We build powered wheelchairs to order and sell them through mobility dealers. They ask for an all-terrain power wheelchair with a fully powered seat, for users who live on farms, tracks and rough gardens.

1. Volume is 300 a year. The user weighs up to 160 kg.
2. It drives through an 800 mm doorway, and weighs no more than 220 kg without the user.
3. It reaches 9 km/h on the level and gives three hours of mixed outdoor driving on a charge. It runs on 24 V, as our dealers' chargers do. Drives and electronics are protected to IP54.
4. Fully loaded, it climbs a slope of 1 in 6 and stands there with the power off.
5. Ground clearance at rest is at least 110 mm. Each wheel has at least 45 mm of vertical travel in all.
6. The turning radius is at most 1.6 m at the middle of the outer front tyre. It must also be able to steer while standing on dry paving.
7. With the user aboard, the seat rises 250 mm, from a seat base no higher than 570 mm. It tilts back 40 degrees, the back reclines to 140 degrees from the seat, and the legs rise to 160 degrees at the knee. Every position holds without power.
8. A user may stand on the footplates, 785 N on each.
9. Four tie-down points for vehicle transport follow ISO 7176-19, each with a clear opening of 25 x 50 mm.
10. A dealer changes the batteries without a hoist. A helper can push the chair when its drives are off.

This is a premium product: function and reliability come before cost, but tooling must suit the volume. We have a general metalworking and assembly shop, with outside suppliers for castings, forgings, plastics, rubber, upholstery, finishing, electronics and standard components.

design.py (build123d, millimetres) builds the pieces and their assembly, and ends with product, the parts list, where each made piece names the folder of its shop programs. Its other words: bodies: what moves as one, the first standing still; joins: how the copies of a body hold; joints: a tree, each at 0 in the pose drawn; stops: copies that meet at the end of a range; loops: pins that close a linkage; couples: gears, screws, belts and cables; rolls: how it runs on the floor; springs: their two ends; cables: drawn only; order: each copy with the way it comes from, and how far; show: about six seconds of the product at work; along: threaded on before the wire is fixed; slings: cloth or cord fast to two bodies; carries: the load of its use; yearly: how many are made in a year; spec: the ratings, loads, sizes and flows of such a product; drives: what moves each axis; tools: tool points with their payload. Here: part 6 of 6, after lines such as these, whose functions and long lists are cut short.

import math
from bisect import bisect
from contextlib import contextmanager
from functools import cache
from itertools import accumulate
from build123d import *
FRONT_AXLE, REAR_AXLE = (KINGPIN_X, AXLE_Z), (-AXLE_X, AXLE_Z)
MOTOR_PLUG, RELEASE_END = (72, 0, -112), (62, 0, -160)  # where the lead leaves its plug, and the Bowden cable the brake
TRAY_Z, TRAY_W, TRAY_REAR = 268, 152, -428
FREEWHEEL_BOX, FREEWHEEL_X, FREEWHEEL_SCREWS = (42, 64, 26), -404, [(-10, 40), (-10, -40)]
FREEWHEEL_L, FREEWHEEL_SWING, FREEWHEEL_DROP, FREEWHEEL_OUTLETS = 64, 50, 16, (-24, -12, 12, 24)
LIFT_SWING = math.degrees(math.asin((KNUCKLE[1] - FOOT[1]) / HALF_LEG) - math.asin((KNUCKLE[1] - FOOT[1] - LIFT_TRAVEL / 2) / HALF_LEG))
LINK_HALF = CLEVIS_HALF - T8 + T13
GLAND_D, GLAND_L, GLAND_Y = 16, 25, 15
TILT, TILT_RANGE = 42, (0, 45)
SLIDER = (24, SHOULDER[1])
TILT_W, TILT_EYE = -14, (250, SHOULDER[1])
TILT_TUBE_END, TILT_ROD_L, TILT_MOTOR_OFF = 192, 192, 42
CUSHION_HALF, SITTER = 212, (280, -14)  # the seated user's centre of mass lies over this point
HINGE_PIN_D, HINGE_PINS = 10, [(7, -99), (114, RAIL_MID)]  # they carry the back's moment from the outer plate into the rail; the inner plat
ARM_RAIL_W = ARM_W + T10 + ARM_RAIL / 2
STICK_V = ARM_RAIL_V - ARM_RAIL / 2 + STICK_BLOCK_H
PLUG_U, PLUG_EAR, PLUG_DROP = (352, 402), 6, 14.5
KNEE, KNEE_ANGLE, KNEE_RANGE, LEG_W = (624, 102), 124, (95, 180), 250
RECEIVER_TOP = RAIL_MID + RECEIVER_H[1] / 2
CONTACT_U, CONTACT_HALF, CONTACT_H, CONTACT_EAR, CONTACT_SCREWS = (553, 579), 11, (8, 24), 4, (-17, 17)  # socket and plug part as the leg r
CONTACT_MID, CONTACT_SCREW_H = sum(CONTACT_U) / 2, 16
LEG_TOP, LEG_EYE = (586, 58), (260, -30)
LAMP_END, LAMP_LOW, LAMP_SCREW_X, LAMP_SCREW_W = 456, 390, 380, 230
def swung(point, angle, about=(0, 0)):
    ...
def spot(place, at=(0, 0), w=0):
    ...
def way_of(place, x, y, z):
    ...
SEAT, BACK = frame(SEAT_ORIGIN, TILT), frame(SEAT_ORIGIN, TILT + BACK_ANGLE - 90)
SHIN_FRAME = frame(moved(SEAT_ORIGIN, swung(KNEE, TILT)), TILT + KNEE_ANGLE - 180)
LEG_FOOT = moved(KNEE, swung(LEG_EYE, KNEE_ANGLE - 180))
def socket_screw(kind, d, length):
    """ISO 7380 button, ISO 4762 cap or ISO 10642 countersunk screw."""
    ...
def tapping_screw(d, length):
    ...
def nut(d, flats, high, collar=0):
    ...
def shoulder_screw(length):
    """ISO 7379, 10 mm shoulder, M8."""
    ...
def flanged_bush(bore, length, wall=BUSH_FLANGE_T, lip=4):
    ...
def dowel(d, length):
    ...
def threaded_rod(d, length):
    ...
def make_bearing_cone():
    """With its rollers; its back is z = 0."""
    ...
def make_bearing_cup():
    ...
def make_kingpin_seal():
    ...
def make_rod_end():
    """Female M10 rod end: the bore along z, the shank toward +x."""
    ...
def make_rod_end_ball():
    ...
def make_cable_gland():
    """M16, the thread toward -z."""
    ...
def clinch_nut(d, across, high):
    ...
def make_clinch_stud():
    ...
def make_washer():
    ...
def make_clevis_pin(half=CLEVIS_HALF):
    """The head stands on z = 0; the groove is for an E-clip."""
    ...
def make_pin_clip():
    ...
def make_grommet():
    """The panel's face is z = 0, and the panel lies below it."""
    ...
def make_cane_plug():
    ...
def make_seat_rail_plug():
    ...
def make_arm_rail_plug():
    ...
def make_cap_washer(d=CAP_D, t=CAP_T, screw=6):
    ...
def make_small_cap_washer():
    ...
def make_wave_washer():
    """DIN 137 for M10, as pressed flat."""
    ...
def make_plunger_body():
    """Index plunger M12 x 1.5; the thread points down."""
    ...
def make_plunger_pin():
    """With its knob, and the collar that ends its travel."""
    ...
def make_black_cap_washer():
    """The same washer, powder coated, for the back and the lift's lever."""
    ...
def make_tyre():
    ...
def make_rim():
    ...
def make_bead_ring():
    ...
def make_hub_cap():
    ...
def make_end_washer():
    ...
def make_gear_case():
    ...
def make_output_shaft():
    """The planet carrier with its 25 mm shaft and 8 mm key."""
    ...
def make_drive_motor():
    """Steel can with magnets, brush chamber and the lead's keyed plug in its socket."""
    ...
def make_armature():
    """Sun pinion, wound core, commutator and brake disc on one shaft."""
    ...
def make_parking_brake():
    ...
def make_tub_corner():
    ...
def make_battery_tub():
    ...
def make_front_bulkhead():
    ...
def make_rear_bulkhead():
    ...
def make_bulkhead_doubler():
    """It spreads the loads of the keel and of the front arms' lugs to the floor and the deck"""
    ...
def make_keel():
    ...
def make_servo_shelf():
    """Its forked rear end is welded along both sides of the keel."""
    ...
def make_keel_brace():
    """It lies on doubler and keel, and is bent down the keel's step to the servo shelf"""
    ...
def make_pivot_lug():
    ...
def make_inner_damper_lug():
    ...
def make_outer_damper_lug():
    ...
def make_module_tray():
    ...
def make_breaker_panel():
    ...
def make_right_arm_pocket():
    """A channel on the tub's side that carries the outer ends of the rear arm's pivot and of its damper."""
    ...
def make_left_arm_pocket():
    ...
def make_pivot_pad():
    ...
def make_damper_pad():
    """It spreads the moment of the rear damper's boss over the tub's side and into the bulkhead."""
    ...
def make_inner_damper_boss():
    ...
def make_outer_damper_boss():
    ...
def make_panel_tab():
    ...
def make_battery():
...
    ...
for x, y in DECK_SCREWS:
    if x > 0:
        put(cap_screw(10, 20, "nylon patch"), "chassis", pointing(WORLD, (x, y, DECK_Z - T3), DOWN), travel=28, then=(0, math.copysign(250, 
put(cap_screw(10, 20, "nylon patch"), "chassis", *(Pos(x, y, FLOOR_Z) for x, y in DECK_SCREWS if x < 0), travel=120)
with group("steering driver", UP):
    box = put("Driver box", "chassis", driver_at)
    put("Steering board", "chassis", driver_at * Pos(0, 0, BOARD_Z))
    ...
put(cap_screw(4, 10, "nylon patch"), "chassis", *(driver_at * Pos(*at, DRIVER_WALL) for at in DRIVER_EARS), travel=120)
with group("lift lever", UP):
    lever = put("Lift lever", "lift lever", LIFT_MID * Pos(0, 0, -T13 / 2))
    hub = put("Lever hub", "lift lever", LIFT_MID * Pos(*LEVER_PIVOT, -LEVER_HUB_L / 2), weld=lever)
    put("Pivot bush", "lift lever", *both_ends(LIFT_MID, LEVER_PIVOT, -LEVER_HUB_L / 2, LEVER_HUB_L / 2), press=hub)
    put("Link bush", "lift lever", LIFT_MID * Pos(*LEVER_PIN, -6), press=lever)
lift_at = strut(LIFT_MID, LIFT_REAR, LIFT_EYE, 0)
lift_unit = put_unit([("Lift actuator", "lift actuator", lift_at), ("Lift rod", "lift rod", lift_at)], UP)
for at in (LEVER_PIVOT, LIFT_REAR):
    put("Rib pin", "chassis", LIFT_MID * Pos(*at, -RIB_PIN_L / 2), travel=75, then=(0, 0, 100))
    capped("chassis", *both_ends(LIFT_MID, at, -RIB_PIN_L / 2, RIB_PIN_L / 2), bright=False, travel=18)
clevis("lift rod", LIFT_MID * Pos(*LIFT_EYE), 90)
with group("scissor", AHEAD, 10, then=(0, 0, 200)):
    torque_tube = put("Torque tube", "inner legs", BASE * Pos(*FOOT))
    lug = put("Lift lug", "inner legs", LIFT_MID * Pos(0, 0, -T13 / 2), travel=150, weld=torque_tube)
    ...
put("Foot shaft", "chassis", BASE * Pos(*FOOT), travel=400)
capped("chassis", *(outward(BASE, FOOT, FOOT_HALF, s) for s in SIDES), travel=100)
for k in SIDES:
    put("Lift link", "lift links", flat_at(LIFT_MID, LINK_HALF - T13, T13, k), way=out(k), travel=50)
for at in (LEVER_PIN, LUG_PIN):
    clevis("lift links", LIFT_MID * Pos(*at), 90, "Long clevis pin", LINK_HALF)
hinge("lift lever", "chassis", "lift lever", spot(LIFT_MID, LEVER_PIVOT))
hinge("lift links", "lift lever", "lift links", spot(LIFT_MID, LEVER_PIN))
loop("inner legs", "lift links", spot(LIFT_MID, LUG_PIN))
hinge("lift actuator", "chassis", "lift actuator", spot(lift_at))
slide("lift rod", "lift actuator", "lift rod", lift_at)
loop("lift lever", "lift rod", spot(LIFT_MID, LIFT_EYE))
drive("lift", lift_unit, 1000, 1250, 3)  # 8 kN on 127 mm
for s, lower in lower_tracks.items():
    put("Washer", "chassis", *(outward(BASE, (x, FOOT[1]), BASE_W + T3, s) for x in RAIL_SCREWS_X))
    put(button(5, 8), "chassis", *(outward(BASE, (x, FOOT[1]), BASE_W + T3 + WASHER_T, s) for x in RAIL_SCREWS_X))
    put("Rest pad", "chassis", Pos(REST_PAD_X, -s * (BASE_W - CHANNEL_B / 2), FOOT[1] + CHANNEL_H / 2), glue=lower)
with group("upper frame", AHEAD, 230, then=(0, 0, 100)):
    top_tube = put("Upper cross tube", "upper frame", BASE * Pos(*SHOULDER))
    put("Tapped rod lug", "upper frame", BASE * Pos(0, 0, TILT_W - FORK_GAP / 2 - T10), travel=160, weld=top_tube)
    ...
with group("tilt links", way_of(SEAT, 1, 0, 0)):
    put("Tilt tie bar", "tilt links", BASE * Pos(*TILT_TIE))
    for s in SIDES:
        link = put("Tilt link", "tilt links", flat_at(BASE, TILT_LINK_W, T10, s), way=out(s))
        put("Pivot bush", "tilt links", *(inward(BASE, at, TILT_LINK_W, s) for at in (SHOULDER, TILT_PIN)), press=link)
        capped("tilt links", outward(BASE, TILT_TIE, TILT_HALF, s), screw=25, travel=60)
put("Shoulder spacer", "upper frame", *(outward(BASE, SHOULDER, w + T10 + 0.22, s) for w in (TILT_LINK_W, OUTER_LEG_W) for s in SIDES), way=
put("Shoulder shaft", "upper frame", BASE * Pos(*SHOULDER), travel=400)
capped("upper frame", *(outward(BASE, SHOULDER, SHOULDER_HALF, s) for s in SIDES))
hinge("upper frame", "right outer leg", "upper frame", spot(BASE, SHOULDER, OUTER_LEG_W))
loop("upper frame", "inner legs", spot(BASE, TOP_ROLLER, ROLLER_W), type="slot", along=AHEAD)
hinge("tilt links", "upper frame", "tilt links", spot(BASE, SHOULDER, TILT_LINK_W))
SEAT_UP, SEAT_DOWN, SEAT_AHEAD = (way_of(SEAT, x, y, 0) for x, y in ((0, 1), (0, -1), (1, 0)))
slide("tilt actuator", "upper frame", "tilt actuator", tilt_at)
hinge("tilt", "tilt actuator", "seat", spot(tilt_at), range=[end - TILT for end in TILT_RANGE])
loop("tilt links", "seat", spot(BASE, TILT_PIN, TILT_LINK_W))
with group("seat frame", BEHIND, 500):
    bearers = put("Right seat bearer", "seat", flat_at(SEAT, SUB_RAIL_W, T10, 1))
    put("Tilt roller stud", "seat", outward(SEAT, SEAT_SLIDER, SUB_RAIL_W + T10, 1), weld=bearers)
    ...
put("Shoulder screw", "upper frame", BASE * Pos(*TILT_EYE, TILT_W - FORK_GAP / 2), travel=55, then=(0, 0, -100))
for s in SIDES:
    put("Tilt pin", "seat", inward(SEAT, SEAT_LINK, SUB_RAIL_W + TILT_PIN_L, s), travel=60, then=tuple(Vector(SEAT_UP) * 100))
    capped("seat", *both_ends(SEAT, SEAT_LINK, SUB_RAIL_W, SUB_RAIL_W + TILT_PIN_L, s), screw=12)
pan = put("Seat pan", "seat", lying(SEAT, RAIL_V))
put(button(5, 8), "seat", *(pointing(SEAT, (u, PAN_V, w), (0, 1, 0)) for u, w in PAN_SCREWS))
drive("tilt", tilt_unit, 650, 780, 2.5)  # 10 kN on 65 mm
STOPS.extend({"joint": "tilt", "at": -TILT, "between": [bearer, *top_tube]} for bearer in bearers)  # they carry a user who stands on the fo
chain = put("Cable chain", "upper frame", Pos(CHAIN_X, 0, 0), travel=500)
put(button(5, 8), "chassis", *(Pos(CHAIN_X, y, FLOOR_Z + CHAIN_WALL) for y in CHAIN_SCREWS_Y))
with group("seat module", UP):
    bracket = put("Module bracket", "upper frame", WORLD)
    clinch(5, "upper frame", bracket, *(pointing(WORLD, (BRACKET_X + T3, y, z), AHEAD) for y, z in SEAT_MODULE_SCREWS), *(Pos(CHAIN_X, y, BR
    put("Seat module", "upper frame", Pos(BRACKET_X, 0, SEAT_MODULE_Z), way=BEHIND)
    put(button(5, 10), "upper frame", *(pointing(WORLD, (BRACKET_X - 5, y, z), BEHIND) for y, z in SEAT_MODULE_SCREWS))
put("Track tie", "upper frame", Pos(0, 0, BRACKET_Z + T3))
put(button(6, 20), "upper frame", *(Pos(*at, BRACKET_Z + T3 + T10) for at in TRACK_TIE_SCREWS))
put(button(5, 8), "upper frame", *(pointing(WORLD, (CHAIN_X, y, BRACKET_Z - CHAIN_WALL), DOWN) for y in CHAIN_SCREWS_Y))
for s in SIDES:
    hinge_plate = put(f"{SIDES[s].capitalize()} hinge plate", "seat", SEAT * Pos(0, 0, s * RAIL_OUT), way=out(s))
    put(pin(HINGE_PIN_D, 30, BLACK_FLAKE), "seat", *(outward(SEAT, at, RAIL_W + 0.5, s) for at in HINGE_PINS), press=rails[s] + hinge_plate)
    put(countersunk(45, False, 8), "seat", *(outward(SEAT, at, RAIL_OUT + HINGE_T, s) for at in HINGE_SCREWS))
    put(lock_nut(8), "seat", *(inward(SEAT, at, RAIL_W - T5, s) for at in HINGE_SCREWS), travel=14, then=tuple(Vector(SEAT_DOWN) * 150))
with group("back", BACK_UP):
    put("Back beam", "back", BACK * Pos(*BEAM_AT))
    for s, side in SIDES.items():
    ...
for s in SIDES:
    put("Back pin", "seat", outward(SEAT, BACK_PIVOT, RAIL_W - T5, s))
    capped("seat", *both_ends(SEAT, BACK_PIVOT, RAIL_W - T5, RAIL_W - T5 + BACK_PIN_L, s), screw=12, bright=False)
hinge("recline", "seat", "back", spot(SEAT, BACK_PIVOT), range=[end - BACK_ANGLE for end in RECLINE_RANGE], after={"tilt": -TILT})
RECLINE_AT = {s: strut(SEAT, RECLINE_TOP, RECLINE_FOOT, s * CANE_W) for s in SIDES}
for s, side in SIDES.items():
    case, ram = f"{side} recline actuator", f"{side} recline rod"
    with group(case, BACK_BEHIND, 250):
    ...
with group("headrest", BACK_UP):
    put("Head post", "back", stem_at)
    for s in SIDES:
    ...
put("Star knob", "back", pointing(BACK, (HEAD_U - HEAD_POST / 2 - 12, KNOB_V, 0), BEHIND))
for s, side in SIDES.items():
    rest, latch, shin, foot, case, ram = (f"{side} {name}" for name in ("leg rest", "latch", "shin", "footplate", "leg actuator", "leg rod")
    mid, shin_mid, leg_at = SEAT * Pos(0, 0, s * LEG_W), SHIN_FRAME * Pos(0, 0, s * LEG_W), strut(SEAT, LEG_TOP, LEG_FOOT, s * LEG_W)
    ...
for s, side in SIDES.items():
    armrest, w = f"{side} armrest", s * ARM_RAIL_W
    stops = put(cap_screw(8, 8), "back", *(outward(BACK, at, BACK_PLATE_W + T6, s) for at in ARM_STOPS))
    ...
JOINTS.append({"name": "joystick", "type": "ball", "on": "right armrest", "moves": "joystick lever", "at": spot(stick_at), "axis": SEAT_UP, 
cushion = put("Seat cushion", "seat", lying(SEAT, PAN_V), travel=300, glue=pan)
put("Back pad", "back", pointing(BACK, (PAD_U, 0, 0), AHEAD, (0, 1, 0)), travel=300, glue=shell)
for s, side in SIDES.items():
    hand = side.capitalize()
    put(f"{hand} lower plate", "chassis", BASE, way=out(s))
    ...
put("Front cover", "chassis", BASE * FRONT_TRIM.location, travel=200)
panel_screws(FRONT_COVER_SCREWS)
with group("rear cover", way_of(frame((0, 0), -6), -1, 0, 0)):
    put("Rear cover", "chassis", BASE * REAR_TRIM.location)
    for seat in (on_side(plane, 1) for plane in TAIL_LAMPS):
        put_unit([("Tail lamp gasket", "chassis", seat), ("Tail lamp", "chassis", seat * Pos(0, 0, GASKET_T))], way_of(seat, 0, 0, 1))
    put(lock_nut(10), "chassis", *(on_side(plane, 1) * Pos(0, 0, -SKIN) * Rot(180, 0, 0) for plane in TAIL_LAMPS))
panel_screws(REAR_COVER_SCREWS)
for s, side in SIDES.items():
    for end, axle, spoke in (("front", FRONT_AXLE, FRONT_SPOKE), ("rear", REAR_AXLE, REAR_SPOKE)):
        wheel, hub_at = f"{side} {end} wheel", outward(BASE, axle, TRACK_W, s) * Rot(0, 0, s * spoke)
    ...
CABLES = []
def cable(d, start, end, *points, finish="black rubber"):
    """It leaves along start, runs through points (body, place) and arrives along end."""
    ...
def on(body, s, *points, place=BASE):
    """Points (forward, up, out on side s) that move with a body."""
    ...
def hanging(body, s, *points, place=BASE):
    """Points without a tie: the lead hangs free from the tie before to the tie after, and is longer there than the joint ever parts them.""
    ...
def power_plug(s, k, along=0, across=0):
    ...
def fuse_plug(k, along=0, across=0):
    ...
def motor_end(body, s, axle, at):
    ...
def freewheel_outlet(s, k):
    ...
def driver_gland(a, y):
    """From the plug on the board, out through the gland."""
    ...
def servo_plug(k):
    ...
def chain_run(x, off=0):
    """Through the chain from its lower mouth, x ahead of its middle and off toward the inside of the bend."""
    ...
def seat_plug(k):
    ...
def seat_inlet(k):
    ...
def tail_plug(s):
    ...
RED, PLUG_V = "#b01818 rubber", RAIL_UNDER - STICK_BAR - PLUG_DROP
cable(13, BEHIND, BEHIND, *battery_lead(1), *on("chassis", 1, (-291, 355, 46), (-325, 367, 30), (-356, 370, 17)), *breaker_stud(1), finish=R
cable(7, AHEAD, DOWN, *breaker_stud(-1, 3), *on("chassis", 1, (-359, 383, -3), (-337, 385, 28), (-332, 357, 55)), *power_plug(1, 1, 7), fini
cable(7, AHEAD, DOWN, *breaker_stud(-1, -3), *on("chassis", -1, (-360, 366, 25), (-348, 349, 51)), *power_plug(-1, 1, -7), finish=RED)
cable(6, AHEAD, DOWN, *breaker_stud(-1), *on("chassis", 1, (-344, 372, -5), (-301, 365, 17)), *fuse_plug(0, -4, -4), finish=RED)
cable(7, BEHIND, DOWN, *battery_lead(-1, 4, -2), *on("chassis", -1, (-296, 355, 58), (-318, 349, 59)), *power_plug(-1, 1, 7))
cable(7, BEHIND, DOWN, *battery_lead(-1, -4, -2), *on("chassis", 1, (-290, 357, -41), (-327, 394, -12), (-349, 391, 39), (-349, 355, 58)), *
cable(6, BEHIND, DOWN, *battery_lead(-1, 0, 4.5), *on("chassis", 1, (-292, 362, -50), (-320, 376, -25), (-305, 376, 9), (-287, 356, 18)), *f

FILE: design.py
# gearmotors, each with the Bowden cable of its brake; the front leads pass under the gas springs, the rear ones through the tray's notches
for s, side in SIDES.items():
    cable(13, UP, BEHIND, *power_plug(s, 2), *on("chassis", s, (-338, 340, 89), (-324, 365, 113), (-301, 357, 147), (-291, 338, 160), (-280, 304, 170), (-259, 273, 186)),
          *on("chassis", s, (-186, 273, 194), (-130, 322, 193), (-66, 335, 192), (20, 338, 194), (84, 344, 185)),
          *hanging("chassis", s, (127, 341, 151)), *hanging(f"{side} front arm", s, (191, 315, 96)), *on(f"{side} front arm", s, (269, 303, 111), (318, 306, 123)),
          *hanging(f"{side} knuckle", s, (388, 299, 126), (435, 268, 114), (449, 222, 95), (429, 189, 81)), *motor_end(f"{side} knuckle", s, FRONT_AXLE, MOTOR_PLUG))
    cable(13, UP, AHEAD, *power_plug(s, 3), *on("chassis", s, (-346, 348, 110), (-360, 366, 101), (-382, 373, 87), (-405, 363, 73), (-419, 343, 68), (-426, 317, 72), (-428, 298, 81)),
          *hanging("chassis", s, (-431, 276, 99), (-440, 244, 113)), *hanging(f"{side} rear arm", s, (-442, 219, 112), (-431, 191, 96), (-418, 182, 87)),
          *motor_end(f"{side} rear arm", s, REAR_AXLE, MOTOR_PLUG))
    cable(5, AHEAD, BEHIND, *freewheel_outlet(s, 2),
          *on("chassis", s, (-343, 256, 22), (-316, 263, 68), (-285, 260, 134), (-269, 261, 176), (-215, 261, 183), (-159, 283, 187), (-119, 322, 204), (-60, 324, 203), (27, 324, 188), (72, 329, 185)),
          *hanging("chassis", s, (126, 326, 145)), *hanging(f"{side} front arm", s, (193, 292, 92)), *on(f"{side} front arm", s, (263, 302, 98), (318, 313, 107)),
          *hanging(f"{side} knuckle", s, (397, 273, 111), (421, 210, 75), (407, 179, 41)), *motor_end(f"{side} knuckle", s, FRONT_AXLE, RELEASE_END))
    cable(5, AHEAD, AHEAD, *freewheel_outlet(s, 3), *hanging("chassis", s, (-348, 258, 41), (-363, 264, 75), (-408, 246, 72)),
          *hanging(f"{side} rear arm", s, (-422, 215, 52), (-404, 186, 33)), *motor_end(f"{side} rear arm", s, REAR_AXLE, RELEASE_END))

# bus between the power modules, relay coil, CAN for the steering, freewheel switch
cable(5, UP, DOWN, *power_plug(1, 0, -9, -4), *on("chassis", 1, (-350, 347, 20), (-350, 347, -20)), *power_plug(-1, 0, -9, -4))
cable(4, UP, DOWN, *power_plug(1, 0, 9, -4), *on("chassis", 1, (-323, 347, 30), (-287, 357, 27)), *fuse_plug(0, 4))
cable(4, UP, DOWN, *power_plug(-1, 0, 9, -4), *on("chassis", -1, (-323, 347, 30), (-286, 355, 30)), *fuse_plug(2, 4, 5))
cable(3, UP, RIGHT, *power_plug(-1, 0, 0, -4), *on("chassis", -1, (-352, 344, 44), (-393, 333, 80), (-423, 309, 101), (-423, 269, 102), (-409, 256, 83), (-398, 253, 54)),
      *on("chassis", -1, (FREEWHEEL_X + 8, TRAY_Z - FREEWHEEL_DROP, FREEWHEEL_BOX[1] / 2)))

# the steering driver and its servo; like the seat's supply and the bus, its supply lies in a loop beside the lid's hinge, and lets the lid open
cable(8, BEHIND, DOWN, *driver_gland(-1, GLAND_Y), *on("chassis", -1, (-152, 397, 78), (-201, 402, 73)),
      *hanging("chassis", -1, (-259, 398, 82), (-303, 384, 96), (-359, 381, 95), (-377, 376, 29), (-338, 375, 11), (-290, 357, 18)), *fuse_plug(2, -3, -3))
cable(8, AHEAD, DOWN, *driver_gland(1, GLAND_Y), *on("chassis", -1, (124, 393, 77), (147, 386, 75), (163, 369, 72), (176, 352, 72), (264, 362, 81), (322, 363, 76), (403, 377, 26)),
      *servo_plug(0))
cable(6, AHEAD, DOWN, *driver_gland(1, -GLAND_Y), *on("chassis", -1, (128, 406, 56), (139, 404, 60), (164, 361, 65), (172, 349, 62), (253, 363, 61), (328, 362, 51), (371, 367, 23)),
      *servo_plug(1))

# through the cable chain: the seat's supply, the lift actuator's lead, the bus and the lamps
cable(9, UP, RIGHT, *fuse_plug(1), *hanging("chassis", -1, (-297, 372, 2), (-318, 398, 6), (-350, 408, 47), (-336, 404, 92), (-290, 402, 110)),
      *on("chassis", -1, (-239, 396, 124), (-206, 387, 113)), *chain_run(-5.9),
      *on("upper frame", -1, (-180, 767, 171), (-235, 774, 200), (-270, 781, 152)), *seat_inlet(2))
cable(7, AHEAD, RIGHT, *on("lift actuator", 1, (165, -38, 0), place=lift_at), *hanging("chassis", 1, (55, 435, 36), (75, 429, 10), (64, 394, -15)),
      *on("chassis", 1, (-1, 381, -7), (-119, 383, -9), (-132, 381, -31), (-110, 380, -120), (-146, 382, -152), (-185, 385, -117)), *chain_run(2.2),
      *on("upper frame", -1, (-178, 777, 128), (-217, 781, 160), (-251, 797, 122)), *seat_inlet(4))
cable(5, UP, RIGHT, *power_plug(1, 0, 0, 4), *hanging("chassis", -1, (-339, 358, -38), (-340, 407, -30), (-318, 409, 21), (-276, 406, 84)),
      *on("chassis", -1, (-235, 383, 137), (-188, 390, 158), (-165, 389, 108)), *chain_run(7.7, 4),
      *on("upper frame", -1, (-171, 766, 111), (-204, 758, 150), (-230, 773, 118)), *seat_inlet(3))
cable(4, AHEAD, RIGHT, *tail_plug(-1), *on("chassis", -1, (-381, 384, 100), (-300, 390, 122), (-242, 382, 143), (-194, 377, 154), (-165, 381, 106)), *chain_run(8, -3),
      *on("upper frame", -1, (-171, 773, 111), (-200, 787, 180), (-226, 797, 154), (-229, 798, 112)), *seat_inlet(5))
cable(3, AHEAD, BEHIND, *tail_plug(-1), *on("chassis", -1, (-399, 386, 82), (-391, 405, 50), (-391, 405, -50), (-399, 386, -82)), *tail_plug(1))
for s in SIDES:
    cable(3, AHEAD, UP, *tail_plug(s),
          *on("chassis", s, (-387, 377, 110), (-322, 380, 140), (-251, 378, 163), (-100, 377, 165), (110, 377, 166), (280, 377, 163), (326, 377, 167), (366, 378, 207)),
          *on("chassis", s, (LAMP_SCREW_X, 400, LAMP_SCREW_W)))

# seat actuators and joystick
cable(7, LEFT, UP, *seat_inlet(1), *on("upper frame", -1, (-219, 752, 107), (-190, 741, 116), (-150, 737, 102), (-70, 737, 94)), *hanging("tilt actuator", -1, (-5, 723, 106)),
      *on("tilt actuator", -1, (27, 714, 69), (50, 718, 60), (60, 727, 57)), *on("tilt actuator", -1, (SLIDER[0] + 40, SLIDER[1] - 18, TILT_MOTOR_OFF - TILT_W)))

for s, side in SIDES.items():
    cable(7, AHEAD, out(s), *seat_plug(2 - s), *on("upper frame", s, (-176, 812, 37), (-150, 809, 93)), *hanging("upper frame", s, (-101, 785, 111)), *on("seat", s, (6, -69, 184), place=SEAT),
          *on("back", s, (-36, 21, 202), (-57, 72, 166), (-89, 140, 189), place=BACK), *on(f"{side} recline actuator", s, (65, -40, -17.5), place=RECLINE_AT[s]))
    cable(7, AHEAD, out(s), *seat_plug(2 - 2 * s), *on("upper frame", s, (-173, 802, 67), (-144, 802, 112)), *hanging("upper frame", s, (-121, 795, 163)),
          *on("seat", s, (17, -98, 192), (60, -110, 197), (112, -116, 203), (300, -110, 210), (425, -124, 204), (500, -120, 184), (506, -103, 175), (522, -61, 179), (531, -55, 184), place=SEAT),
          *on("seat", s, (CONTACT_U[1] - 4, RECEIVER_TOP + CONTACT_H[0] / 2, LEG_W - CONTACT_HALF), place=SEAT))
    cable(5, SEAT_UP, way_of(strut(SEAT, LEG_TOP, LEG_FOOT, 0), 0, 1, 0), *on(f"{side} leg rest", s, (CONTACT_MID - 4, RECEIVER_TOP + CONTACT_H[1], LEG_W), place=SEAT),
          *on(f"{side} leg rest", s, (562, -44, 250), place=SEAT), *hanging(f"{side} leg rest", s, (551, 8, 266), place=SEAT),
          *on(f"{side} leg actuator", s, (24, -13.5, LEG_W), place=strut(SEAT, LEG_TOP, LEG_FOOT, 0)))
cable(5, AHEAD, SEAT_AHEAD, *seat_plug(2), *on("upper frame", 1, (-171, 810, 14), (-146, 812, 88)), *hanging("upper frame", 1, (-91, 798, 114)),
      *on("seat", 1, (-9, -56, 191), place=SEAT), *on("back", 1, (22, 15, 193), (30, 54, 234), (51, 175, 218), (29, 183, 244), place=BACK),
      *on("right armrest", 1, (23, 97, 253), (66, 58, 249), (131, 72, 254), (186, 89, 259), (229, 84, 264), (260, 70, 277), (292, 55, 291), (320, 47, 289), place=SEAT),
      *on("right armrest", 1, (PLUG_U[0], PLUG_V, ARM_RAIL_W), place=SEAT))
cable(5, SEAT_AHEAD, SEAT_UP,
      *on("right armrest", 1, (PLUG_U[1] + 16, PLUG_V, ARM_RAIL_W), (442, 49, ARM_RAIL_W + 8), (461, 72, ARM_RAIL_W + 20), (464, STICK_V, ARM_RAIL_W + 24), place=SEAT))


if __name__ == "__main__":
    assembly = Compound(children=[
        *[place * piece for piece in [make_battery_tub()] for place in PLACES["Battery tub"]],  # Battery tub
        *[place * piece for piece in [make_front_bulkhead()] for place in PLACES["Front bulkhead"]],  # Front bulkhead
        *[place * piece for piece in [make_rear_bulkhead()] for place in PLACES["Rear bulkhead"]],  # Rear bulkhead
        *[place * piece for piece in [make_tub_corner()] for place in PLACES["Tub corner"]],  # Tub corner
        *[place * piece for piece in [nut(10, 16, 8.4)] for place in PLACES["Weld nut"]],  # Weld nut
        *[place * piece for piece in [make_clinch_stud()] for place in PLACES["Clinch stud M5x15"]],  # Clinch stud M5x15
        *[place * piece for piece in [make_bulkhead_doubler()] for place in PLACES["Bulkhead doubler"]],  # Bulkhead doubler
        *[place * piece for piece in [make_keel()] for place in PLACES["Keel"]],  # Keel
        *[place * piece for piece in [make_servo_shelf()] for place in PLACES["Servo shelf"]],  # Servo shelf
        *[place * piece for piece in [make_pivot_lug()] for place in PLACES["Pivot lug"]],  # Pivot lug
        *[place * piece for piece in [make_inner_damper_lug()] for place in PLACES["Inner damper lug"]],  # Inner damper lug
        *[place * piece for piece in [make_outer_damper_lug()] for place in PLACES["Outer damper lug"]],  # Outer damper lug
        *[place * piece for piece in [make_keel_brace()] for place in PLACES["Keel brace"]],  # Keel brace
        *[place * piece for piece in [make_module_tray()] for place in PLACES["Module tray"]],  # Module tray
        *[place * piece for piece in [clinch_nut(5, 8.7, 2)] for place in PLACES["Clinch nut M5"]],  # Clinch nut M5
        *[place * piece for piece in [make_breaker_panel()] for place in PLACES["Breaker panel"]],  # Breaker panel
        *[place * piece for piece in [make_lid_boss()] for place in PLACES["Lid boss"]],  # Lid boss
        *[place * piece for piece in [make_strut_post()] for place in PLACES["Strut post"]],  # Strut post
        *[place * piece for piece in [make_pivot_pad()] for place in PLACES["Pivot pad"]],  # Pivot pad
        *[place * piece for piece in [make_damper_pad()] for place in PLACES["Damper pad"]],  # Damper pad
        *[place * piece for piece in [make_inner_damper_boss()] for place in PLACES["Inner damper boss"]],  # Inner damper boss
        *[place * piece for piece in [make_right_arm_pocket()] for place in PLACES["Right arm pocket"]],  # Right arm pocket
        *[place * piece for piece in [make_outer_damper_boss()] for place in PLACES["Outer damper boss"]],  # Outer damper boss
        *[place * piece for piece in [make_plate_spacer()] for place in PLACES["Plate spacer"]],  # Plate spacer
        *[place * piece for piece in [make_left_arm_pocket()] for place in PLACES["Left arm pocket"]],  # Left arm pocket
        *[place * piece for piece in [make_panel_tab()] for place in PLACES["Panel tab"]],  # Panel tab
        *[place * piece for piece in [make_grommet()] for place in PLACES["Grommet"]],  # Grommet
        *[place * piece for piece in [make_steering_servo()] for place in PLACES["Steering servo"]],  # Steering servo
        *[place * piece for piece in [make_servo_output()] for place in PLACES["Servo output"]],  # Servo output
        *[place * piece for piece in [socket_screw("ISO7380", 10, 25)] for place in PLACES["Button screw M10x25, thread lock"]],  # Button screw M10x25, thread lock
        *[place * piece for piece in [make_arm_beam()] for place in PLACES["Arm beam"]],  # Arm beam
        *[place * piece for piece in [make_arm_head()] for place in PLACES["Arm head"]],  # Arm head
        *[place * piece for piece in [make_kingpin_housing()] for place in PLACES["Kingpin housing"]],  # Kingpin housing
        *[place * piece for piece in [make_front_pivot_tube()] for place in PLACES["Front pivot tube"]],  # Front pivot tube
        *[place * piece for piece in [make_outer_damper_crank()] for place in PLACES["Outer damper crank"]],  # Outer damper crank
        *[place * piece for piece in [make_inner_damper_crank()] for place in PLACES["Inner damper crank"]],  # Inner damper crank
        *[place * piece for piece in [flanged_bush(16, 9)] for place in PLACES["Pivot bush"]],  # Pivot bush
        *[place * piece for piece in [make_front_pivot_sleeve()] for place in PLACES["Front pivot sleeve"]],  # Front pivot sleeve
        *[place * piece for piece in [make_bearing_cone()] for place in PLACES["Bearing cone"]],  # Bearing cone
        *[place * piece for piece in [make_bearing_cup()] for place in PLACES["Bearing cup"]],  # Bearing cup
        *[place * piece for piece in [make_kingpin_seal()] for place in PLACES["Kingpin seal"]],  # Kingpin seal
        *[place * piece for piece in [make_kingpin_spacer()] for place in PLACES["Kingpin spacer"]],  # Kingpin spacer
        *[place * piece for piece in [threaded_rod(10, 230)] for place in PLACES["Threaded rod M10x230"]],  # Threaded rod M10x230
        *[place * piece for piece in [nut(10, 16, 8.4, 3)] for place in PLACES["Lock nut M10"]],  # Lock nut M10
        *[place * piece for piece in [make_damper_body()] for place in PLACES["Damper body"]],  # Damper body
        *[place * piece for piece in [make_damper_rod()] for place in PLACES["Damper rod"]],  # Damper rod
        *[place * piece for piece in [make_damper_spring()] for place in PLACES["Damper spring"]],  # Damper spring
        *[place * piece for piece in [shoulder_screw(30)] for place in PLACES["Shoulder screw"]],  # Shoulder screw
        *[place * piece for piece in [make_steering_crank()] for place in PLACES["Steering crank"]],  # Steering crank
        *[place * piece for piece in [make_cap_washer()] for place in PLACES["Cap washer"]],  # Cap washer
        *[place * piece for piece in [socket_screw("ISO10642", 6, 16)] for place in PLACES["Bright countersunk screw M6x16, thread lock"]],  # Bright countersunk screw M6x16, thread lock
        *[place * piece for piece in [make_knuckle_plate()] for place in PLACES["Knuckle plate"]],  # Knuckle plate
        *[place * piece for piece in [make_knuckle_top()] for place in PLACES["Knuckle top"]],  # Knuckle top
        *[place * piece for piece in [make_steering_post()] for place in PLACES["Steering post"]],  # Steering post
        *[place * piece for piece in [make_kingpin()] for place in PLACES["Kingpin"]],  # Kingpin
        *[place * piece for piece in [make_kingpin_collar()] for place in PLACES["Kingpin collar"]],  # Kingpin collar
        *[place * piece for piece in [make_gear_case()] for place in PLACES["Gear case"]],  # Gear case
        *[place * piece for piece in [make_output_shaft()] for place in PLACES["Output shaft"]],  # Output shaft
        *[place * piece for piece in [make_drive_motor()] for place in PLACES["Drive motor"]],  # Drive motor
        *[place * piece for piece in [make_armature()] for place in PLACES["Armature"]],  # Armature
        *[place * piece for piece in [make_parking_brake()] for place in PLACES["Parking brake"]],  # Parking brake
        *[place * piece for piece in [socket_screw("ISO4762", 8, 20)] for place in PLACES["Cap screw M8x20, thread lock"]],  # Cap screw M8x20, thread lock
        *[place * piece for piece in [make_end_washer()] for place in PLACES["End washer"]],  # End washer
        *[place * piece for piece in [socket_screw("ISO7380", 10, 20)] for place in PLACES["Button screw M10x20, thread lock"]],  # Button screw M10x20, thread lock
        *[place * piece for piece in [make_ball_spacer()] for place in PLACES["Ball spacer"]],  # Ball spacer
        *[place * piece for piece in [threaded_rod(10, 110)] for place in PLACES["Threaded rod M10x110"]],  # Threaded rod M10x110
        *[place * piece for piece in [nut(10, 16, 5)] for place in PLACES["Thin nut M10"]],  # Thin nut M10
        *[place * piece for piece in [make_rod_end()] for place in PLACES["Rod end"]],  # Rod end
        *[place * piece for piece in [make_rod_end_ball()] for place in PLACES["Rod end ball"]],  # Rod end ball
        *[place * piece for piece in [socket_screw("ISO7380", 10, 30)] for place in PLACES["Button screw M10x30, thread lock"]],  # Button screw M10x30, thread lock
        *[place * piece for piece in [shoulder_screw(40)] for place in PLACES["Long shoulder screw"]],  # Long shoulder screw
        *[place * piece for piece in [make_rear_arm()] for place in PLACES["Rear arm"]],  # Rear arm
        *[place * piece for piece in [make_rear_pivot_tube()] for place in PLACES["Rear pivot tube"]],  # Rear pivot tube
        *[place * piece for piece in [make_rear_damper_horn()] for place in PLACES["Rear damper horn"]],  # Rear damper horn
        *[place * piece for piece in [make_rear_pivot_sleeve()] for place in PLACES["Rear pivot sleeve"]],  # Rear pivot sleeve
        *[place * piece for piece in [socket_screw("ISO4762", 10, 60)] for place in PLACES["Cap screw M10x60, thread lock"]],  # Cap screw M10x60, thread lock
        *[place * piece for piece in [make_fuse_box()] for place in PLACES["Fuse box"]],  # Fuse box
        *[place * piece for piece in [nut(5, 8, 4.7, 1.5)] for place in PLACES["Lock nut M5"]],  # Lock nut M5
        *[place * piece for piece in [make_freewheel_case()] for place in PLACES["Freewheel case"]],  # Freewheel case
        *[place * piece for piece in [make_freewheel_lever()] for place in PLACES["Freewheel lever"]],  # Freewheel lever
        *[place * piece for piece in [make_power_module()] for place in PLACES["Power module"]],  # Power module
        *[place * piece for piece in [socket_screw("ISO7380", 5, 10)] for place in PLACES["Button screw M5x10, thread lock"]],  # Button screw M5x10, thread lock
        *[place * piece for piece in [make_battery_buffer()] for place in PLACES["Battery buffer"]],  # Battery buffer
        *[place * piece for piece in [make_battery()] for place in PLACES["Battery"]],  # Battery
        *[place * piece for piece in [make_fuse_link()] for place in PLACES["Fuse link"]],  # Fuse link
        *[place * piece for piece in [make_cable_lug()] for place in PLACES["Cable lug"]],  # Cable lug
        *[place * piece for piece in [socket_screw("ISO7380", 8, 12)] for place in PLACES["Terminal screw"]],  # Terminal screw
        *[place * piece for piece in [make_terminal_boot()] for place in PLACES["Terminal boot"]],  # Terminal boot
        *[place * piece for piece in [make_circuit_breaker()] for place in PLACES["Circuit breaker"]],  # Circuit breaker
        *[place * piece for piece in [make_lift_base()] for place in PLACES["Lift base"]],  # Lift base
        *[place * piece for piece in [clinch_nut(4, 7.9, 2)] for place in PLACES["Clinch nut M4"]],  # Clinch nut M4
        *[place * piece for piece in [make_base_cross_tube()] for place in PLACES["Base cross tube"]],  # Base cross tube
        *[place * piece for piece in [make_foot_lug()] for place in PLACES["Foot lug"]],  # Foot lug
        *[place * piece for piece in [make_lid_packer()] for place in PLACES["Lid packer"]],  # Lid packer
        *[place * piece for piece in [make_lid_arm()] for place in PLACES["Lid arm"]],  # Lid arm
        *[place * piece for piece in [make_strut_lug()] for place in PLACES["Strut lug"]],  # Strut lug
        *[place * piece for piece in [make_strut_pin()] for place in PLACES["Strut pin"]],  # Strut pin
        *[place * piece for piece in [make_hook_bar()] for place in PLACES["Hook bar"]],  # Hook bar
        *[place * piece for piece in [make_tie_down_web()] for place in PLACES["Tie down web"]],  # Tie down web
        *[place * piece for piece in [make_tie_down_plate()] for place in PLACES["Tie down plate"]],  # Tie down plate
        *[place * piece for piece in [make_drive_rib()] for place in PLACES["Drive rib"]],  # Drive rib
        *[place * piece for piece in [make_clamp_bar()] for place in PLACES["Clamp bar"]],  # Clamp bar
        *[place * piece for piece in [make_battery_pad()] for place in PLACES["Battery pad"]],  # Battery pad
        *[place * piece for piece in [make_gas_spring_tube()] for place in PLACES["Gas spring tube"]],  # Gas spring tube
        *[place * piece for piece in [make_gas_spring_rod()] for place in PLACES["Gas spring rod"]],  # Gas spring rod
        *[place * piece for piece in [socket_screw("ISO4762", 10, 20)] for place in PLACES["Cap screw M10x20, nylon patch"]],  # Cap screw M10x20, nylon patch
        *[place * piece for piece in [make_driver_box()] for place in PLACES["Driver box"]],  # Driver box
        *[place * piece for piece in [make_steering_board()] for place in PLACES["Steering board"]],  # Steering board
        *[place * piece for piece in [tapping_screw(2.9, 9.5)] for place in PLACES["Tapping screw 2.9x9.5"]],  # Tapping screw 2.9x9.5
        *[place * piece for piece in [make_cable_gland()] for place in PLACES["Cable gland"]],  # Cable gland
        *[place * piece for piece in [make_driver_gasket()] for place in PLACES["Driver gasket"]],  # Driver gasket
        *[place * piece for piece in [make_driver_lid()] for place in PLACES["Driver lid"]],  # Driver lid
        *[place * piece for piece in [tapping_screw(2.9, 13)] for place in PLACES["Tapping screw 2.9x13"]],  # Tapping screw 2.9x13
        *[place * piece for piece in [socket_screw("ISO4762", 4, 10)] for place in PLACES["Cap screw M4x10, nylon patch"]],  # Cap screw M4x10, nylon patch
        *[place * piece for piece in [make_lift_lever()] for place in PLACES["Lift lever"]],  # Lift lever
        *[place * piece for piece in [make_lever_hub()] for place in PLACES["Lever hub"]],  # Lever hub
        *[place * piece for piece in [make_link_bush()] for place in PLACES["Link bush"]],  # Link bush
        *[place * piece for piece in [make_lift_actuator()] for place in PLACES["Lift actuator"]],  # Lift actuator
        *[place * piece for piece in [make_lift_rod()] for place in PLACES["Lift rod"]],  # Lift rod
        *[place * piece for piece in [make_rib_pin()] for place in PLACES["Rib pin"]],  # Rib pin
        *[place * piece for piece in [make_black_cap_washer()] for place in PLACES["Black cap washer"]],  # Black cap washer
        *[place * piece for piece in [socket_screw("ISO10642", 6, 16)] for place in PLACES["Black countersunk screw M6x16, thread lock"]],  # Black countersunk screw M6x16, thread lock
        *[place * piece for piece in [make_clevis_pin()] for place in PLACES["Clevis pin"]],  # Clevis pin
        *[place * piece for piece in [make_pin_clip()] for place in PLACES["Pin clip"]],  # Pin clip
        *[place * piece for piece in [make_torque_tube()] for place in PLACES["Torque tube"]],  # Torque tube
        *[place * piece for piece in [make_lift_lug()] for place in PLACES["Lift lug"]],  # Lift lug
        *[place * piece for piece in [make_torque_fin()] for place in PLACES["Torque fin"]],  # Torque fin
        *[place * piece for piece in [make_inner_leg()] for place in PLACES["Inner leg"]],  # Inner leg
        *[place * piece for piece in [make_upper_roller_stud()] for place in PLACES["Upper roller stud"]],  # Upper roller stud
        *[place * piece for piece in [dowel(10, 10)] for place in PLACES["Grooved pin 10x10"]],  # Grooved pin 10x10
        *[place * piece for piece in [make_right_outer_leg()] for place in PLACES["Right outer leg"]],  # Right outer leg
        *[place * piece for piece in [make_lower_roller_stud()] for place in PLACES["Lower roller stud"]],  # Lower roller stud
        *[place * piece for piece in [make_scissor_pin()] for place in PLACES["Scissor pin"]],  # Scissor pin
        *[place * piece for piece in [socket_screw("ISO10642", 6, 12)] for place in PLACES["Bright countersunk screw M6x12, thread lock"]],  # Bright countersunk screw M6x12, thread lock
        *[place * piece for piece in [make_roller()] for place in PLACES["Roller"]],  # Roller
        *[place * piece for piece in [make_lower_track()] for place in PLACES["Lower track"]],  # Lower track
        *[place * piece for piece in [make_left_outer_leg()] for place in PLACES["Left outer leg"]],  # Left outer leg
        *[place * piece for piece in [make_foot_shaft()] for place in PLACES["Foot shaft"]],  # Foot shaft
        *[place * piece for piece in [make_lift_link()] for place in PLACES["Lift link"]],  # Lift link
        *[place * piece for piece in [make_clevis_pin(LINK_HALF)] for place in PLACES["Long clevis pin"]],  # Long clevis pin
        *[place * piece for piece in [make_washer()] for place in PLACES["Washer"]],  # Washer
        *[place * piece for piece in [socket_screw("ISO7380", 5, 8)] for place in PLACES["Button screw M5x8, thread lock"]],  # Button screw M5x8, thread lock
        *[place * piece for piece in [make_rest_pad()] for place in PLACES["Rest pad"]],  # Rest pad
        *[place * piece for piece in [make_upper_cross_tube()] for place in PLACES["Upper cross tube"]],  # Upper cross tube
        *[place * piece for piece in [make_tapped_rod_lug()] for place in PLACES["Tapped rod lug"]],  # Tapped rod lug
        *[place * piece for piece in [make_plain_rod_lug()] for place in PLACES["Plain rod lug"]],  # Plain rod lug

        *[place * piece for piece in [make_upper_cheek()] for place in PLACES["Upper cheek"]],  # Upper cheek
        *[place * piece for piece in [make_upper_track()] for place in PLACES["Upper track"]],  # Upper track
        *[place * piece for piece in [make_track_bridge()] for place in PLACES["Track bridge"]],  # Track bridge
        *[place * piece for piece in [make_tilt_tie_bar()] for place in PLACES["Tilt tie bar"]],  # Tilt tie bar
        *[place * piece for piece in [make_tilt_link()] for place in PLACES["Tilt link"]],  # Tilt link
        *[place * piece for piece in [socket_screw("ISO10642", 6, 25)] for place in PLACES["Bright countersunk screw M6x25, thread lock"]],  # Bright countersunk screw M6x25, thread lock
        *[place * piece for piece in [make_shoulder_spacer()] for place in PLACES["Shoulder spacer"]],  # Shoulder spacer
        *[place * piece for piece in [make_shoulder_shaft()] for place in PLACES["Shoulder shaft"]],  # Shoulder shaft
        *[place * piece for piece in [make_right_seat_bearer()] for place in PLACES["Right seat bearer"]],  # Right seat bearer
        *[place * piece for piece in [make_tilt_roller_stud()] for place in PLACES["Tilt roller stud"]],  # Tilt roller stud
        *[place * piece for piece in [make_seat_cross_tube()] for place in PLACES["Seat cross tube"]],  # Seat cross tube
        *[place * piece for piece in [make_left_seat_bearer()] for place in PLACES["Left seat bearer"]],  # Left seat bearer
        *[place * piece for piece in [make_tilt_boss()] for place in PLACES["Tilt boss"]],  # Tilt boss
        *[place * piece for piece in [make_axle_lug()] for place in PLACES["Axle lug"]],  # Axle lug
        *[place * piece for piece in [make_seat_rail()] for place in PLACES["Seat rail"]],  # Seat rail
        *[place * piece for piece in [make_accessory_plate()] for place in PLACES["Accessory plate"]],  # Accessory plate
        *[place * piece for piece in [make_rail_sleeve()] for place in PLACES["Rail sleeve"]],  # Rail sleeve
        *[place * piece for piece in [make_tapped_sleeve()] for place in PLACES["Tapped sleeve"]],  # Tapped sleeve
        *[place * piece for piece in [make_seat_rail_plug()] for place in PLACES["Seat rail plug"]],  # Seat rail plug
        *[place * piece for piece in [make_tilt_actuator()] for place in PLACES["Tilt actuator"]],  # Tilt actuator
        *[place * piece for piece in [make_tilt_rod()] for place in PLACES["Tilt rod"]],  # Tilt rod
        *[place * piece for piece in [make_tilt_axle()] for place in PLACES["Tilt axle"]],  # Tilt axle
        *[place * piece for piece in [make_tilt_pin()] for place in PLACES["Tilt pin"]],  # Tilt pin
        *[place * piece for piece in [make_seat_pan()] for place in PLACES["Seat pan"]],  # Seat pan
        *[place * piece for piece in [make_cable_chain()] for place in PLACES["Cable chain"]],  # Cable chain
        *[place * piece for piece in [make_module_bracket()] for place in PLACES["Module bracket"]],  # Module bracket
        *[place * piece for piece in [make_seat_module()] for place in PLACES["Seat module"]],  # Seat module
        *[place * piece for piece in [make_track_tie()] for place in PLACES["Track tie"]],  # Track tie
        *[place * piece for piece in [socket_screw("ISO7380", 6, 20)] for place in PLACES["Button screw M6x20, thread lock"]],  # Button screw M6x20, thread lock
        *[place * piece for piece in [make_inner_hinge_plate()] for place in PLACES["Inner hinge plate"]],  # Inner hinge plate
        *[place * piece for piece in [make_right_hinge_plate()] for place in PLACES["Right hinge plate"]],  # Right hinge plate
        *[place * piece for piece in [make_left_hinge_plate()] for place in PLACES["Left hinge plate"]],  # Left hinge plate
        *[place * piece for piece in [dowel(HINGE_PIN_D, 30)] for place in PLACES["Grooved pin 10x30"]],  # Grooved pin 10x30
        *[place * piece for piece in [nut(8, 13, 6.8, 2.4)] for place in PLACES["Lock nut M8"]],  # Lock nut M8
        *[place * piece for piece in [make_back_beam()] for place in PLACES["Back beam"]],  # Back beam
        *[place * piece for piece in [make_cane()] for place in PLACES["Cane"]],  # Cane
        *[place * piece for piece in [make_cane_boss()] for place in PLACES["Cane boss"]],  # Cane boss
        *[place * piece for piece in [make_cane_plate()] for place in PLACES["Cane plate"]],  # Cane plate
        *[place * piece for piece in [make_arm_bracket()] for place in PLACES["Arm bracket"]],  # Arm bracket
        *[place * piece for piece in [make_arm_pin()] for place in PLACES["Arm pin"]],  # Arm pin
        *[place * piece for piece in [make_cane_plug()] for place in PLACES["Cane plug"]],  # Cane plug
        *[place * piece for piece in [make_back_plate()] for place in PLACES["Back plate"]],  # Back plate
        *[place * piece for piece in [flanged_bush(16, 7)] for place in PLACES["Short pivot bush"]],  # Short pivot bush
        *[place * piece for piece in [make_curved_link()] for place in PLACES["Curved link"]],  # Curved link
        *[place * piece for piece in [socket_screw("ISO7380", 8, 12)] for place in PLACES["Button screw M8x12, thread lock"]],  # Button screw M8x12, thread lock
        *[place * piece for piece in [socket_screw("ISO4762", 6, 20)] for place in PLACES["Cap screw M6x20, thread lock"]],  # Cap screw M6x20, thread lock
        *[place * piece for piece in [make_back_shell()] for place in PLACES["Back shell"]],  # Back shell
        *[place * piece for piece in [socket_screw("ISO7380", 6, 12)] for place in PLACES["Button screw M6x12, thread lock"]],  # Button screw M6x12, thread lock
        *[place * piece for piece in [make_head_foot()] for place in PLACES["Head foot"]],  # Head foot
        *[place * piece for piece in [make_head_socket()] for place in PLACES["Head socket"]],  # Head socket
        *[place * piece for piece in [nut(6, 10, 5.2)] for place in PLACES["Knob nut"]],  # Knob nut
        *[place * piece for piece in [make_back_pin()] for place in PLACES["Back pin"]],  # Back pin
        *[place * piece for piece in [socket_screw("ISO10642", 6, 12)] for place in PLACES["Black countersunk screw M6x12, thread lock"]],  # Black countersunk screw M6x12, thread lock
        *[place * piece for piece in [make_recline_actuator()] for place in PLACES["Recline actuator"]],  # Recline actuator
        *[place * piece for piece in [make_recline_rod()] for place in PLACES["Recline rod"]],  # Recline rod
        *[place * piece for piece in [make_recline_sleeve()] for place in PLACES["Recline sleeve"]],  # Recline sleeve
        *[place * piece for piece in [socket_screw("ISO10642", 8, 45)] for place in PLACES["Black countersunk screw M8x45, thread lock"]],  # Black countersunk screw M8x45, thread lock
        *[place * piece for piece in [make_head_post()] for place in PLACES["Head post"]],  # Head post
        *[place * piece for piece in [make_head_link()] for place in PLACES["Head link"]],  # Head link
        *[place * piece for piece in [make_head_lug()] for place in PLACES["Head lug"]],  # Head lug
        *[place * piece for piece in [make_head_plate()] for place in PLACES["Head plate"]],  # Head plate
        *[place * piece for piece in [make_head_pad()] for place in PLACES["Head pad"]],  # Head pad
        *[place * piece for piece in [socket_screw("ISO7380", 6, 30)] for place in PLACES["Button screw M6x30, thread lock"]],  # Button screw M6x30, thread lock
        *[place * piece for piece in [nut(6, 10, 5.2, 1.8)] for place in PLACES["Lock nut M6"]],  # Lock nut M6
        *[place * piece for piece in [socket_screw("ISO7380", 8, 35)] for place in PLACES["Button screw M8x35, thread lock"]],  # Button screw M8x35, thread lock
        *[place * piece for piece in [make_star_knob()] for place in PLACES["Star knob"]],  # Star knob
        *[place * piece for piece in [make_right_leg_receiver()] for place in PLACES["Right leg receiver"]],  # Right leg receiver
        *[place * piece for piece in [socket_screw("ISO10642", 8, 40)] for place in PLACES["Black countersunk screw M8x40, thread lock"]],  # Black countersunk screw M8x40, thread lock
        *[place * piece for piece in [socket_screw("ISO4762", 8, 30)] for place in PLACES["Cap screw M8x30, thread lock"]],  # Cap screw M8x30, thread lock
        *[place * piece for piece in [make_leg_socket()] for place in PLACES["Leg socket"]],  # Leg socket
        *[place * piece for piece in [make_hanger()] for place in PLACES["Hanger"]],  # Hanger
        *[place * piece for piece in [make_knee_cheek()] for place in PLACES["Knee cheek"]],  # Knee cheek
        *[place * piece for piece in [make_leg_plug()] for place in PLACES["Leg plug"]],  # Leg plug
        *[place * piece for piece in [socket_screw("ISO4762", 4, 30)] for place in PLACES["Cap screw M4x30, nylon patch"]],  # Cap screw M4x30, nylon patch
        *[place * piece for piece in [make_leg_actuator()] for place in PLACES["Leg actuator"]],  # Leg actuator
        *[place * piece for piece in [make_leg_rod()] for place in PLACES["Leg rod"]],  # Leg rod
        *[place * piece for piece in [make_shin_tube()] for place in PLACES["Shin tube"]],  # Shin tube
        *[place * piece for piece in [make_knee_sleeve()] for place in PLACES["Knee sleeve"]],  # Knee sleeve
        *[place * piece for piece in [make_shin_lug()] for place in PLACES["Shin lug"]],  # Shin lug
        *[place * piece for piece in [flanged_bush(10, 7)] for place in PLACES["Knee bush"]],  # Knee bush
        *[place * piece for piece in [make_leg_extension()] for place in PLACES["Leg extension"]],  # Leg extension
        *[place * piece for piece in [socket_screw("ISO7380", 6, 16)] for place in PLACES["Button screw M6x16, thread lock"]],  # Button screw M6x16, thread lock
        *[place * piece for piece in [socket_screw("ISO7380", 6, 8)] for place in PLACES["Button screw M6x8, thread lock"]],  # Button screw M6x8, thread lock
        *[place * piece for piece in [make_side_board()] for place in PLACES["Side board"]],  # Side board
        *[place * piece for piece in [make_calf_shell()] for place in PLACES["Calf shell"]],  # Calf shell
        *[place * piece for piece in [socket_screw("ISO7380", 5, 30)] for place in PLACES["Button screw M5x30, thread lock"]],  # Button screw M5x30, thread lock
        *[place * piece for piece in [make_calf_pad()] for place in PLACES["Calf pad"]],  # Calf pad
        *[place * piece for piece in [make_side_pad()] for place in PLACES["Side pad"]],  # Side pad
        *[place * piece for piece in [make_shin_cover()] for place in PLACES["Shin cover"]],  # Shin cover
        *[place * piece for piece in [make_knee_pin()] for place in PLACES["Knee pin"]],  # Knee pin
        *[place * piece for piece in [make_small_cap_washer()] for place in PLACES["Small cap washer"]],  # Small cap washer
        *[place * piece for piece in [socket_screw("ISO10642", 5, 12)] for place in PLACES["Black countersunk screw M5x12, thread lock"]],  # Black countersunk screw M5x12, thread lock
        *[place * piece for piece in [make_shin_pin()] for place in PLACES["Shin pin"]],  # Shin pin
        *[place * piece for piece in [make_knee_cap()] for place in PLACES["Knee cap"]],  # Knee cap
        *[place * piece for piece in [make_foot_bar()] for place in PLACES["Foot bar"]],  # Foot bar
        *[place * piece for piece in [make_foot_hinge()] for place in PLACES["Foot hinge"]],  # Foot hinge
        *[place * piece for piece in [make_foot_strap()] for place in PLACES["Foot strap"]],  # Foot strap
        *[place * piece for piece in [make_footplate()] for place in PLACES["Footplate"]],  # Footplate
        *[place * piece for piece in [socket_screw("ISO10642", 6, 40)] for place in PLACES["Bright countersunk screw M6x40, thread lock"]],  # Bright countersunk screw M6x40, thread lock
        *[place * piece for piece in [make_wave_washer()] for place in PLACES["Wave washer"]],  # Wave washer
        *[place * piece for piece in [make_plunger_body()] for place in PLACES["Plunger body"]],  # Plunger body
        *[place * piece for piece in [make_plunger_pin()] for place in PLACES["Plunger pin"]],  # Plunger pin
        *[place * piece for piece in [make_left_leg_receiver()] for place in PLACES["Left leg receiver"]],  # Left leg receiver
        *[place * piece for piece in [socket_screw("ISO4762", 8, 8)] for place in PLACES["Cap screw M8x8, thread lock"]],  # Cap screw M8x8, thread lock
        *[place * piece for piece in [make_arm_plate()] for place in PLACES["Arm plate"]],  # Arm plate
        *[place * piece for piece in [make_arm_hub()] for place in PLACES["Arm hub"]],  # Arm hub
        *[place * piece for piece in [flanged_bush(20, 11.5, 1.5, 5)] for place in PLACES["Arm bush"]],  # Arm bush
        *[place * piece for piece in [make_arm_rail()] for place in PLACES["Arm rail"]],  # Arm rail
        *[place * piece for piece in [make_arm_rail_plug()] for place in PLACES["Arm rail plug"]],  # Arm rail plug
        *[place * piece for piece in [make_arm_board()] for place in PLACES["Arm board"]],  # Arm board
        *[place * piece for piece in [make_arm_pad()] for place in PLACES["Arm pad"]],  # Arm pad
        *[place * piece for piece in [make_joystick_bar()] for place in PLACES["Joystick bar"]],  # Joystick bar
        *[place * piece for piece in [make_bus_plug()] for place in PLACES["Bus plug"]],  # Bus plug
        *[place * piece for piece in [socket_screw("ISO4762", 5, 50)] for place in PLACES["Cap screw M5x50, thread lock"]],  # Cap screw M5x50, thread lock
        *[place * piece for piece in [socket_screw("ISO4762", 5, 55)] for place in PLACES["Cap screw M5x55, thread lock"]],  # Cap screw M5x55, thread lock
        *[place * piece for piece in [make_joystick_block()] for place in PLACES["Joystick block"]],  # Joystick block
        *[place * piece for piece in [make_joystick_module()] for place in PLACES["Joystick module"]],  # Joystick module
        *[place * piece for piece in [make_joystick_lever()] for place in PLACES["Joystick lever"]],  # Joystick lever
        *[place * piece for piece in [socket_screw("ISO4762", 5, 60)] for place in PLACES["Cap screw M5x60, nylon patch"]],  # Cap screw M5x60, nylon patch
        *[place * piece for piece in [make_arm_cap()] for place in PLACES["Arm cap"]],  # Arm cap
        *[place * piece for piece in [make_right_arm_cover()] for place in PLACES["Right arm cover"]],  # Right arm cover
        *[place * piece for piece in [tapping_screw(4.2, 19)] for place in PLACES["Tapping screw 4.2x19"]],  # Tapping screw 4.2x19
        *[place * piece for piece in [make_left_arm_cover()] for place in PLACES["Left arm cover"]],  # Left arm cover
        *[place * piece for piece in [make_seat_cushion()] for place in PLACES["Seat cushion"]],  # Seat cushion
        *[place * piece for piece in [make_back_pad()] for place in PLACES["Back pad"]],  # Back pad
        *[place * piece for piece in [make_right_lower_plate()] for place in PLACES["Right lower plate"]],  # Right lower plate
        *[place * piece for piece in [make_right_side_panel()] for place in PLACES["Right side panel"]],  # Right side panel
        *[place * piece for piece in [make_right_fender()] for place in PLACES["Right fender"]],  # Right fender
        *[place * piece for piece in [make_right_headlamp()] for place in PLACES["Right headlamp"]],  # Right headlamp
        *[place * piece for piece in [make_panel_washer()] for place in PLACES["Panel washer"]],  # Panel washer
        *[place * piece for piece in [socket_screw("ISO7380", 5, 10)] for place in PLACES["Button screw M5x10, nylon patch"]],  # Button screw M5x10, nylon patch
        *[place * piece for piece in [make_left_lower_plate()] for place in PLACES["Left lower plate"]],  # Left lower plate
        *[place * piece for piece in [make_left_side_panel()] for place in PLACES["Left side panel"]],  # Left side panel
        *[place * piece for piece in [make_left_fender()] for place in PLACES["Left fender"]],  # Left fender
        *[place * piece for piece in [make_left_headlamp()] for place in PLACES["Left headlamp"]],  # Left headlamp
        *[place * piece for piece in [make_front_cover()] for place in PLACES["Front cover"]],  # Front cover
        *[place * piece for piece in [make_rear_cover()] for place in PLACES["Rear cover"]],  # Rear cover
        *[place * piece for piece in [make_tail_lamp_gasket()] for place in PLACES["Tail lamp gasket"]],  # Tail lamp gasket
        *[place * piece for piece in [make_tail_lamp()] for place in PLACES["Tail lamp"]],  # Tail lamp
        *[place * piece for piece in [make_rim()] for place in PLACES["Rim"]],  # Rim
        *[place * piece for piece in [make_tyre()] for place in PLACES["Tyre"]],  # Tyre
        *[place * piece for piece in [make_bead_ring()] for place in PLACES["Bead ring"]],  # Bead ring
        *[place * piece for piece in [socket_screw("ISO7380", 8, 20)] for place in PLACES["Button screw M8x20, thread lock"]],  # Button screw M8x20, thread lock
        *[place * piece for piece in [make_hub_cap()] for place in PLACES["Hub cap"]],  # Hub cap
    ])

product = {
    "name": "All-terrain power wheelchair",
    "yearly": 300,

    "pieces": PIECES,
    "bodies": BODIES,
    "joins": JOINS,
    "joints": JOINTS,
    "stops": STOPS,
    "loops": LOOPS,
    "couples": COUPLES,
    "springs": SPRINGS,
    "slings": [[*chain, "chassis", "upper frame"]],
    "rolls": {"along": AHEAD, "wheels": ROLLING},
    "drives": DRIVES,
    "tools": [{"on": cushion[0], "at": spot(SEAT, SITTER), "payload_kg": 160}],
    "carries": [{"on": cushion, "newtons": 1570}],
    # Supply: two 12 V 100 Ah lithium iron phosphate batteries, in series through the 175 A fuse link on their front terminals; all four terminals are under boots.
    # The plus lead to the 150 A breaker and isolator is 50 mm2 (24 V, 240 A for seconds). From there, and from the minus terminal, 16 mm2 leads run to each power module and 10 mm2 to the fuse box.
    # Each power module (2 x 120 A) feeds the front and the rear gearmotor of its side: one cable each with motor (6 mm2, 30 A, 75 A peak), brake (1 A) and encoder.
    # Fuse box, behind its 70 A relay: 40 A on 4 mm2 through the cable chain to the seat module; 20 A on 2.5 mm2, in one cable with the CAN pair, to the steering board.
    # Seat module (6 x 15 A, 40 A in all): tilt 15 A, lift and both recline actuators 12 A each, leg actuators 3 A each (1.5 mm2, with encoder and end switches), and the four lamps (0.6 A).
    # Steering board: H-bridge for the servo on one cable (2.5 mm2, 11.5 A; a shunt and a comparator cut it off at 15 A, a thermistor derates it); 5 V, encoder and brake coil (0.6 A) on another.
    # Bus (24 V and CAN, limited to 12 A by the power modules): left power module - right power module - cable chain - seat module - bus plug - joystick module.
    # It feeds no motor: only the modules' logic (1 A) or, from the joystick module's socket, the charger's 12 A.
    # Stop: the joystick's on/off switch drops the main relays and, through the right power module's lead, the fuse box's relay. That cuts all drives and closes the brakes of the wheels and of the steering.
    # The power modules lower the speed as the steering angle grows, to 0.25 g sideways.
    # Freewheel: the lever under the rear cover opens the four wheel brakes; its switch, on the left power module, bars the wheel motors only. The steering stays held,
    # and a helper steers with the joystick; with flat batteries a 6 mm key in the servo motor's end, behind the front cover, winds it through its brake.
    "cables": CABLES,
    "order": STEPS[0],
    "show": [
        {"move": {"tilt": -TILT}, "seconds": 1},
        {"move": {"lift": -round(LIFT_SWING, 2)}, "seconds": 1},
        {"move": {"roll": 500, "steer": 25, "right front arm": 0, "left front arm": 0}, "seconds": 1},
        {"move": {"roll": 0, "steer": 0, "right front arm": 0, "left front arm": 0}, "seconds": 1},
        {"move": {"lift": 0, "recline": 53, "right knee": 53, "left knee": 53}, "seconds": 1.2},
        {"move": {"recline": 0, "right knee": 0, "left knee": 0}, "seconds": 0.8},
        {"move": {"tilt": 0}, "seconds": 0.8},
    ],
    "spec": {"grams": 220000, "volts": 24, "ip": 54, "use": "vehicle, outdoor", "run_hours": 3,
             "loads": [{"on": f"Footplate-{k}", "newtons": 785, "way": way_of(SHIN_FRAME, *swung((1, 0), -27), 0)} for k in (1, 2)]},  # the user stands on both, the knees at 117 degrees
}
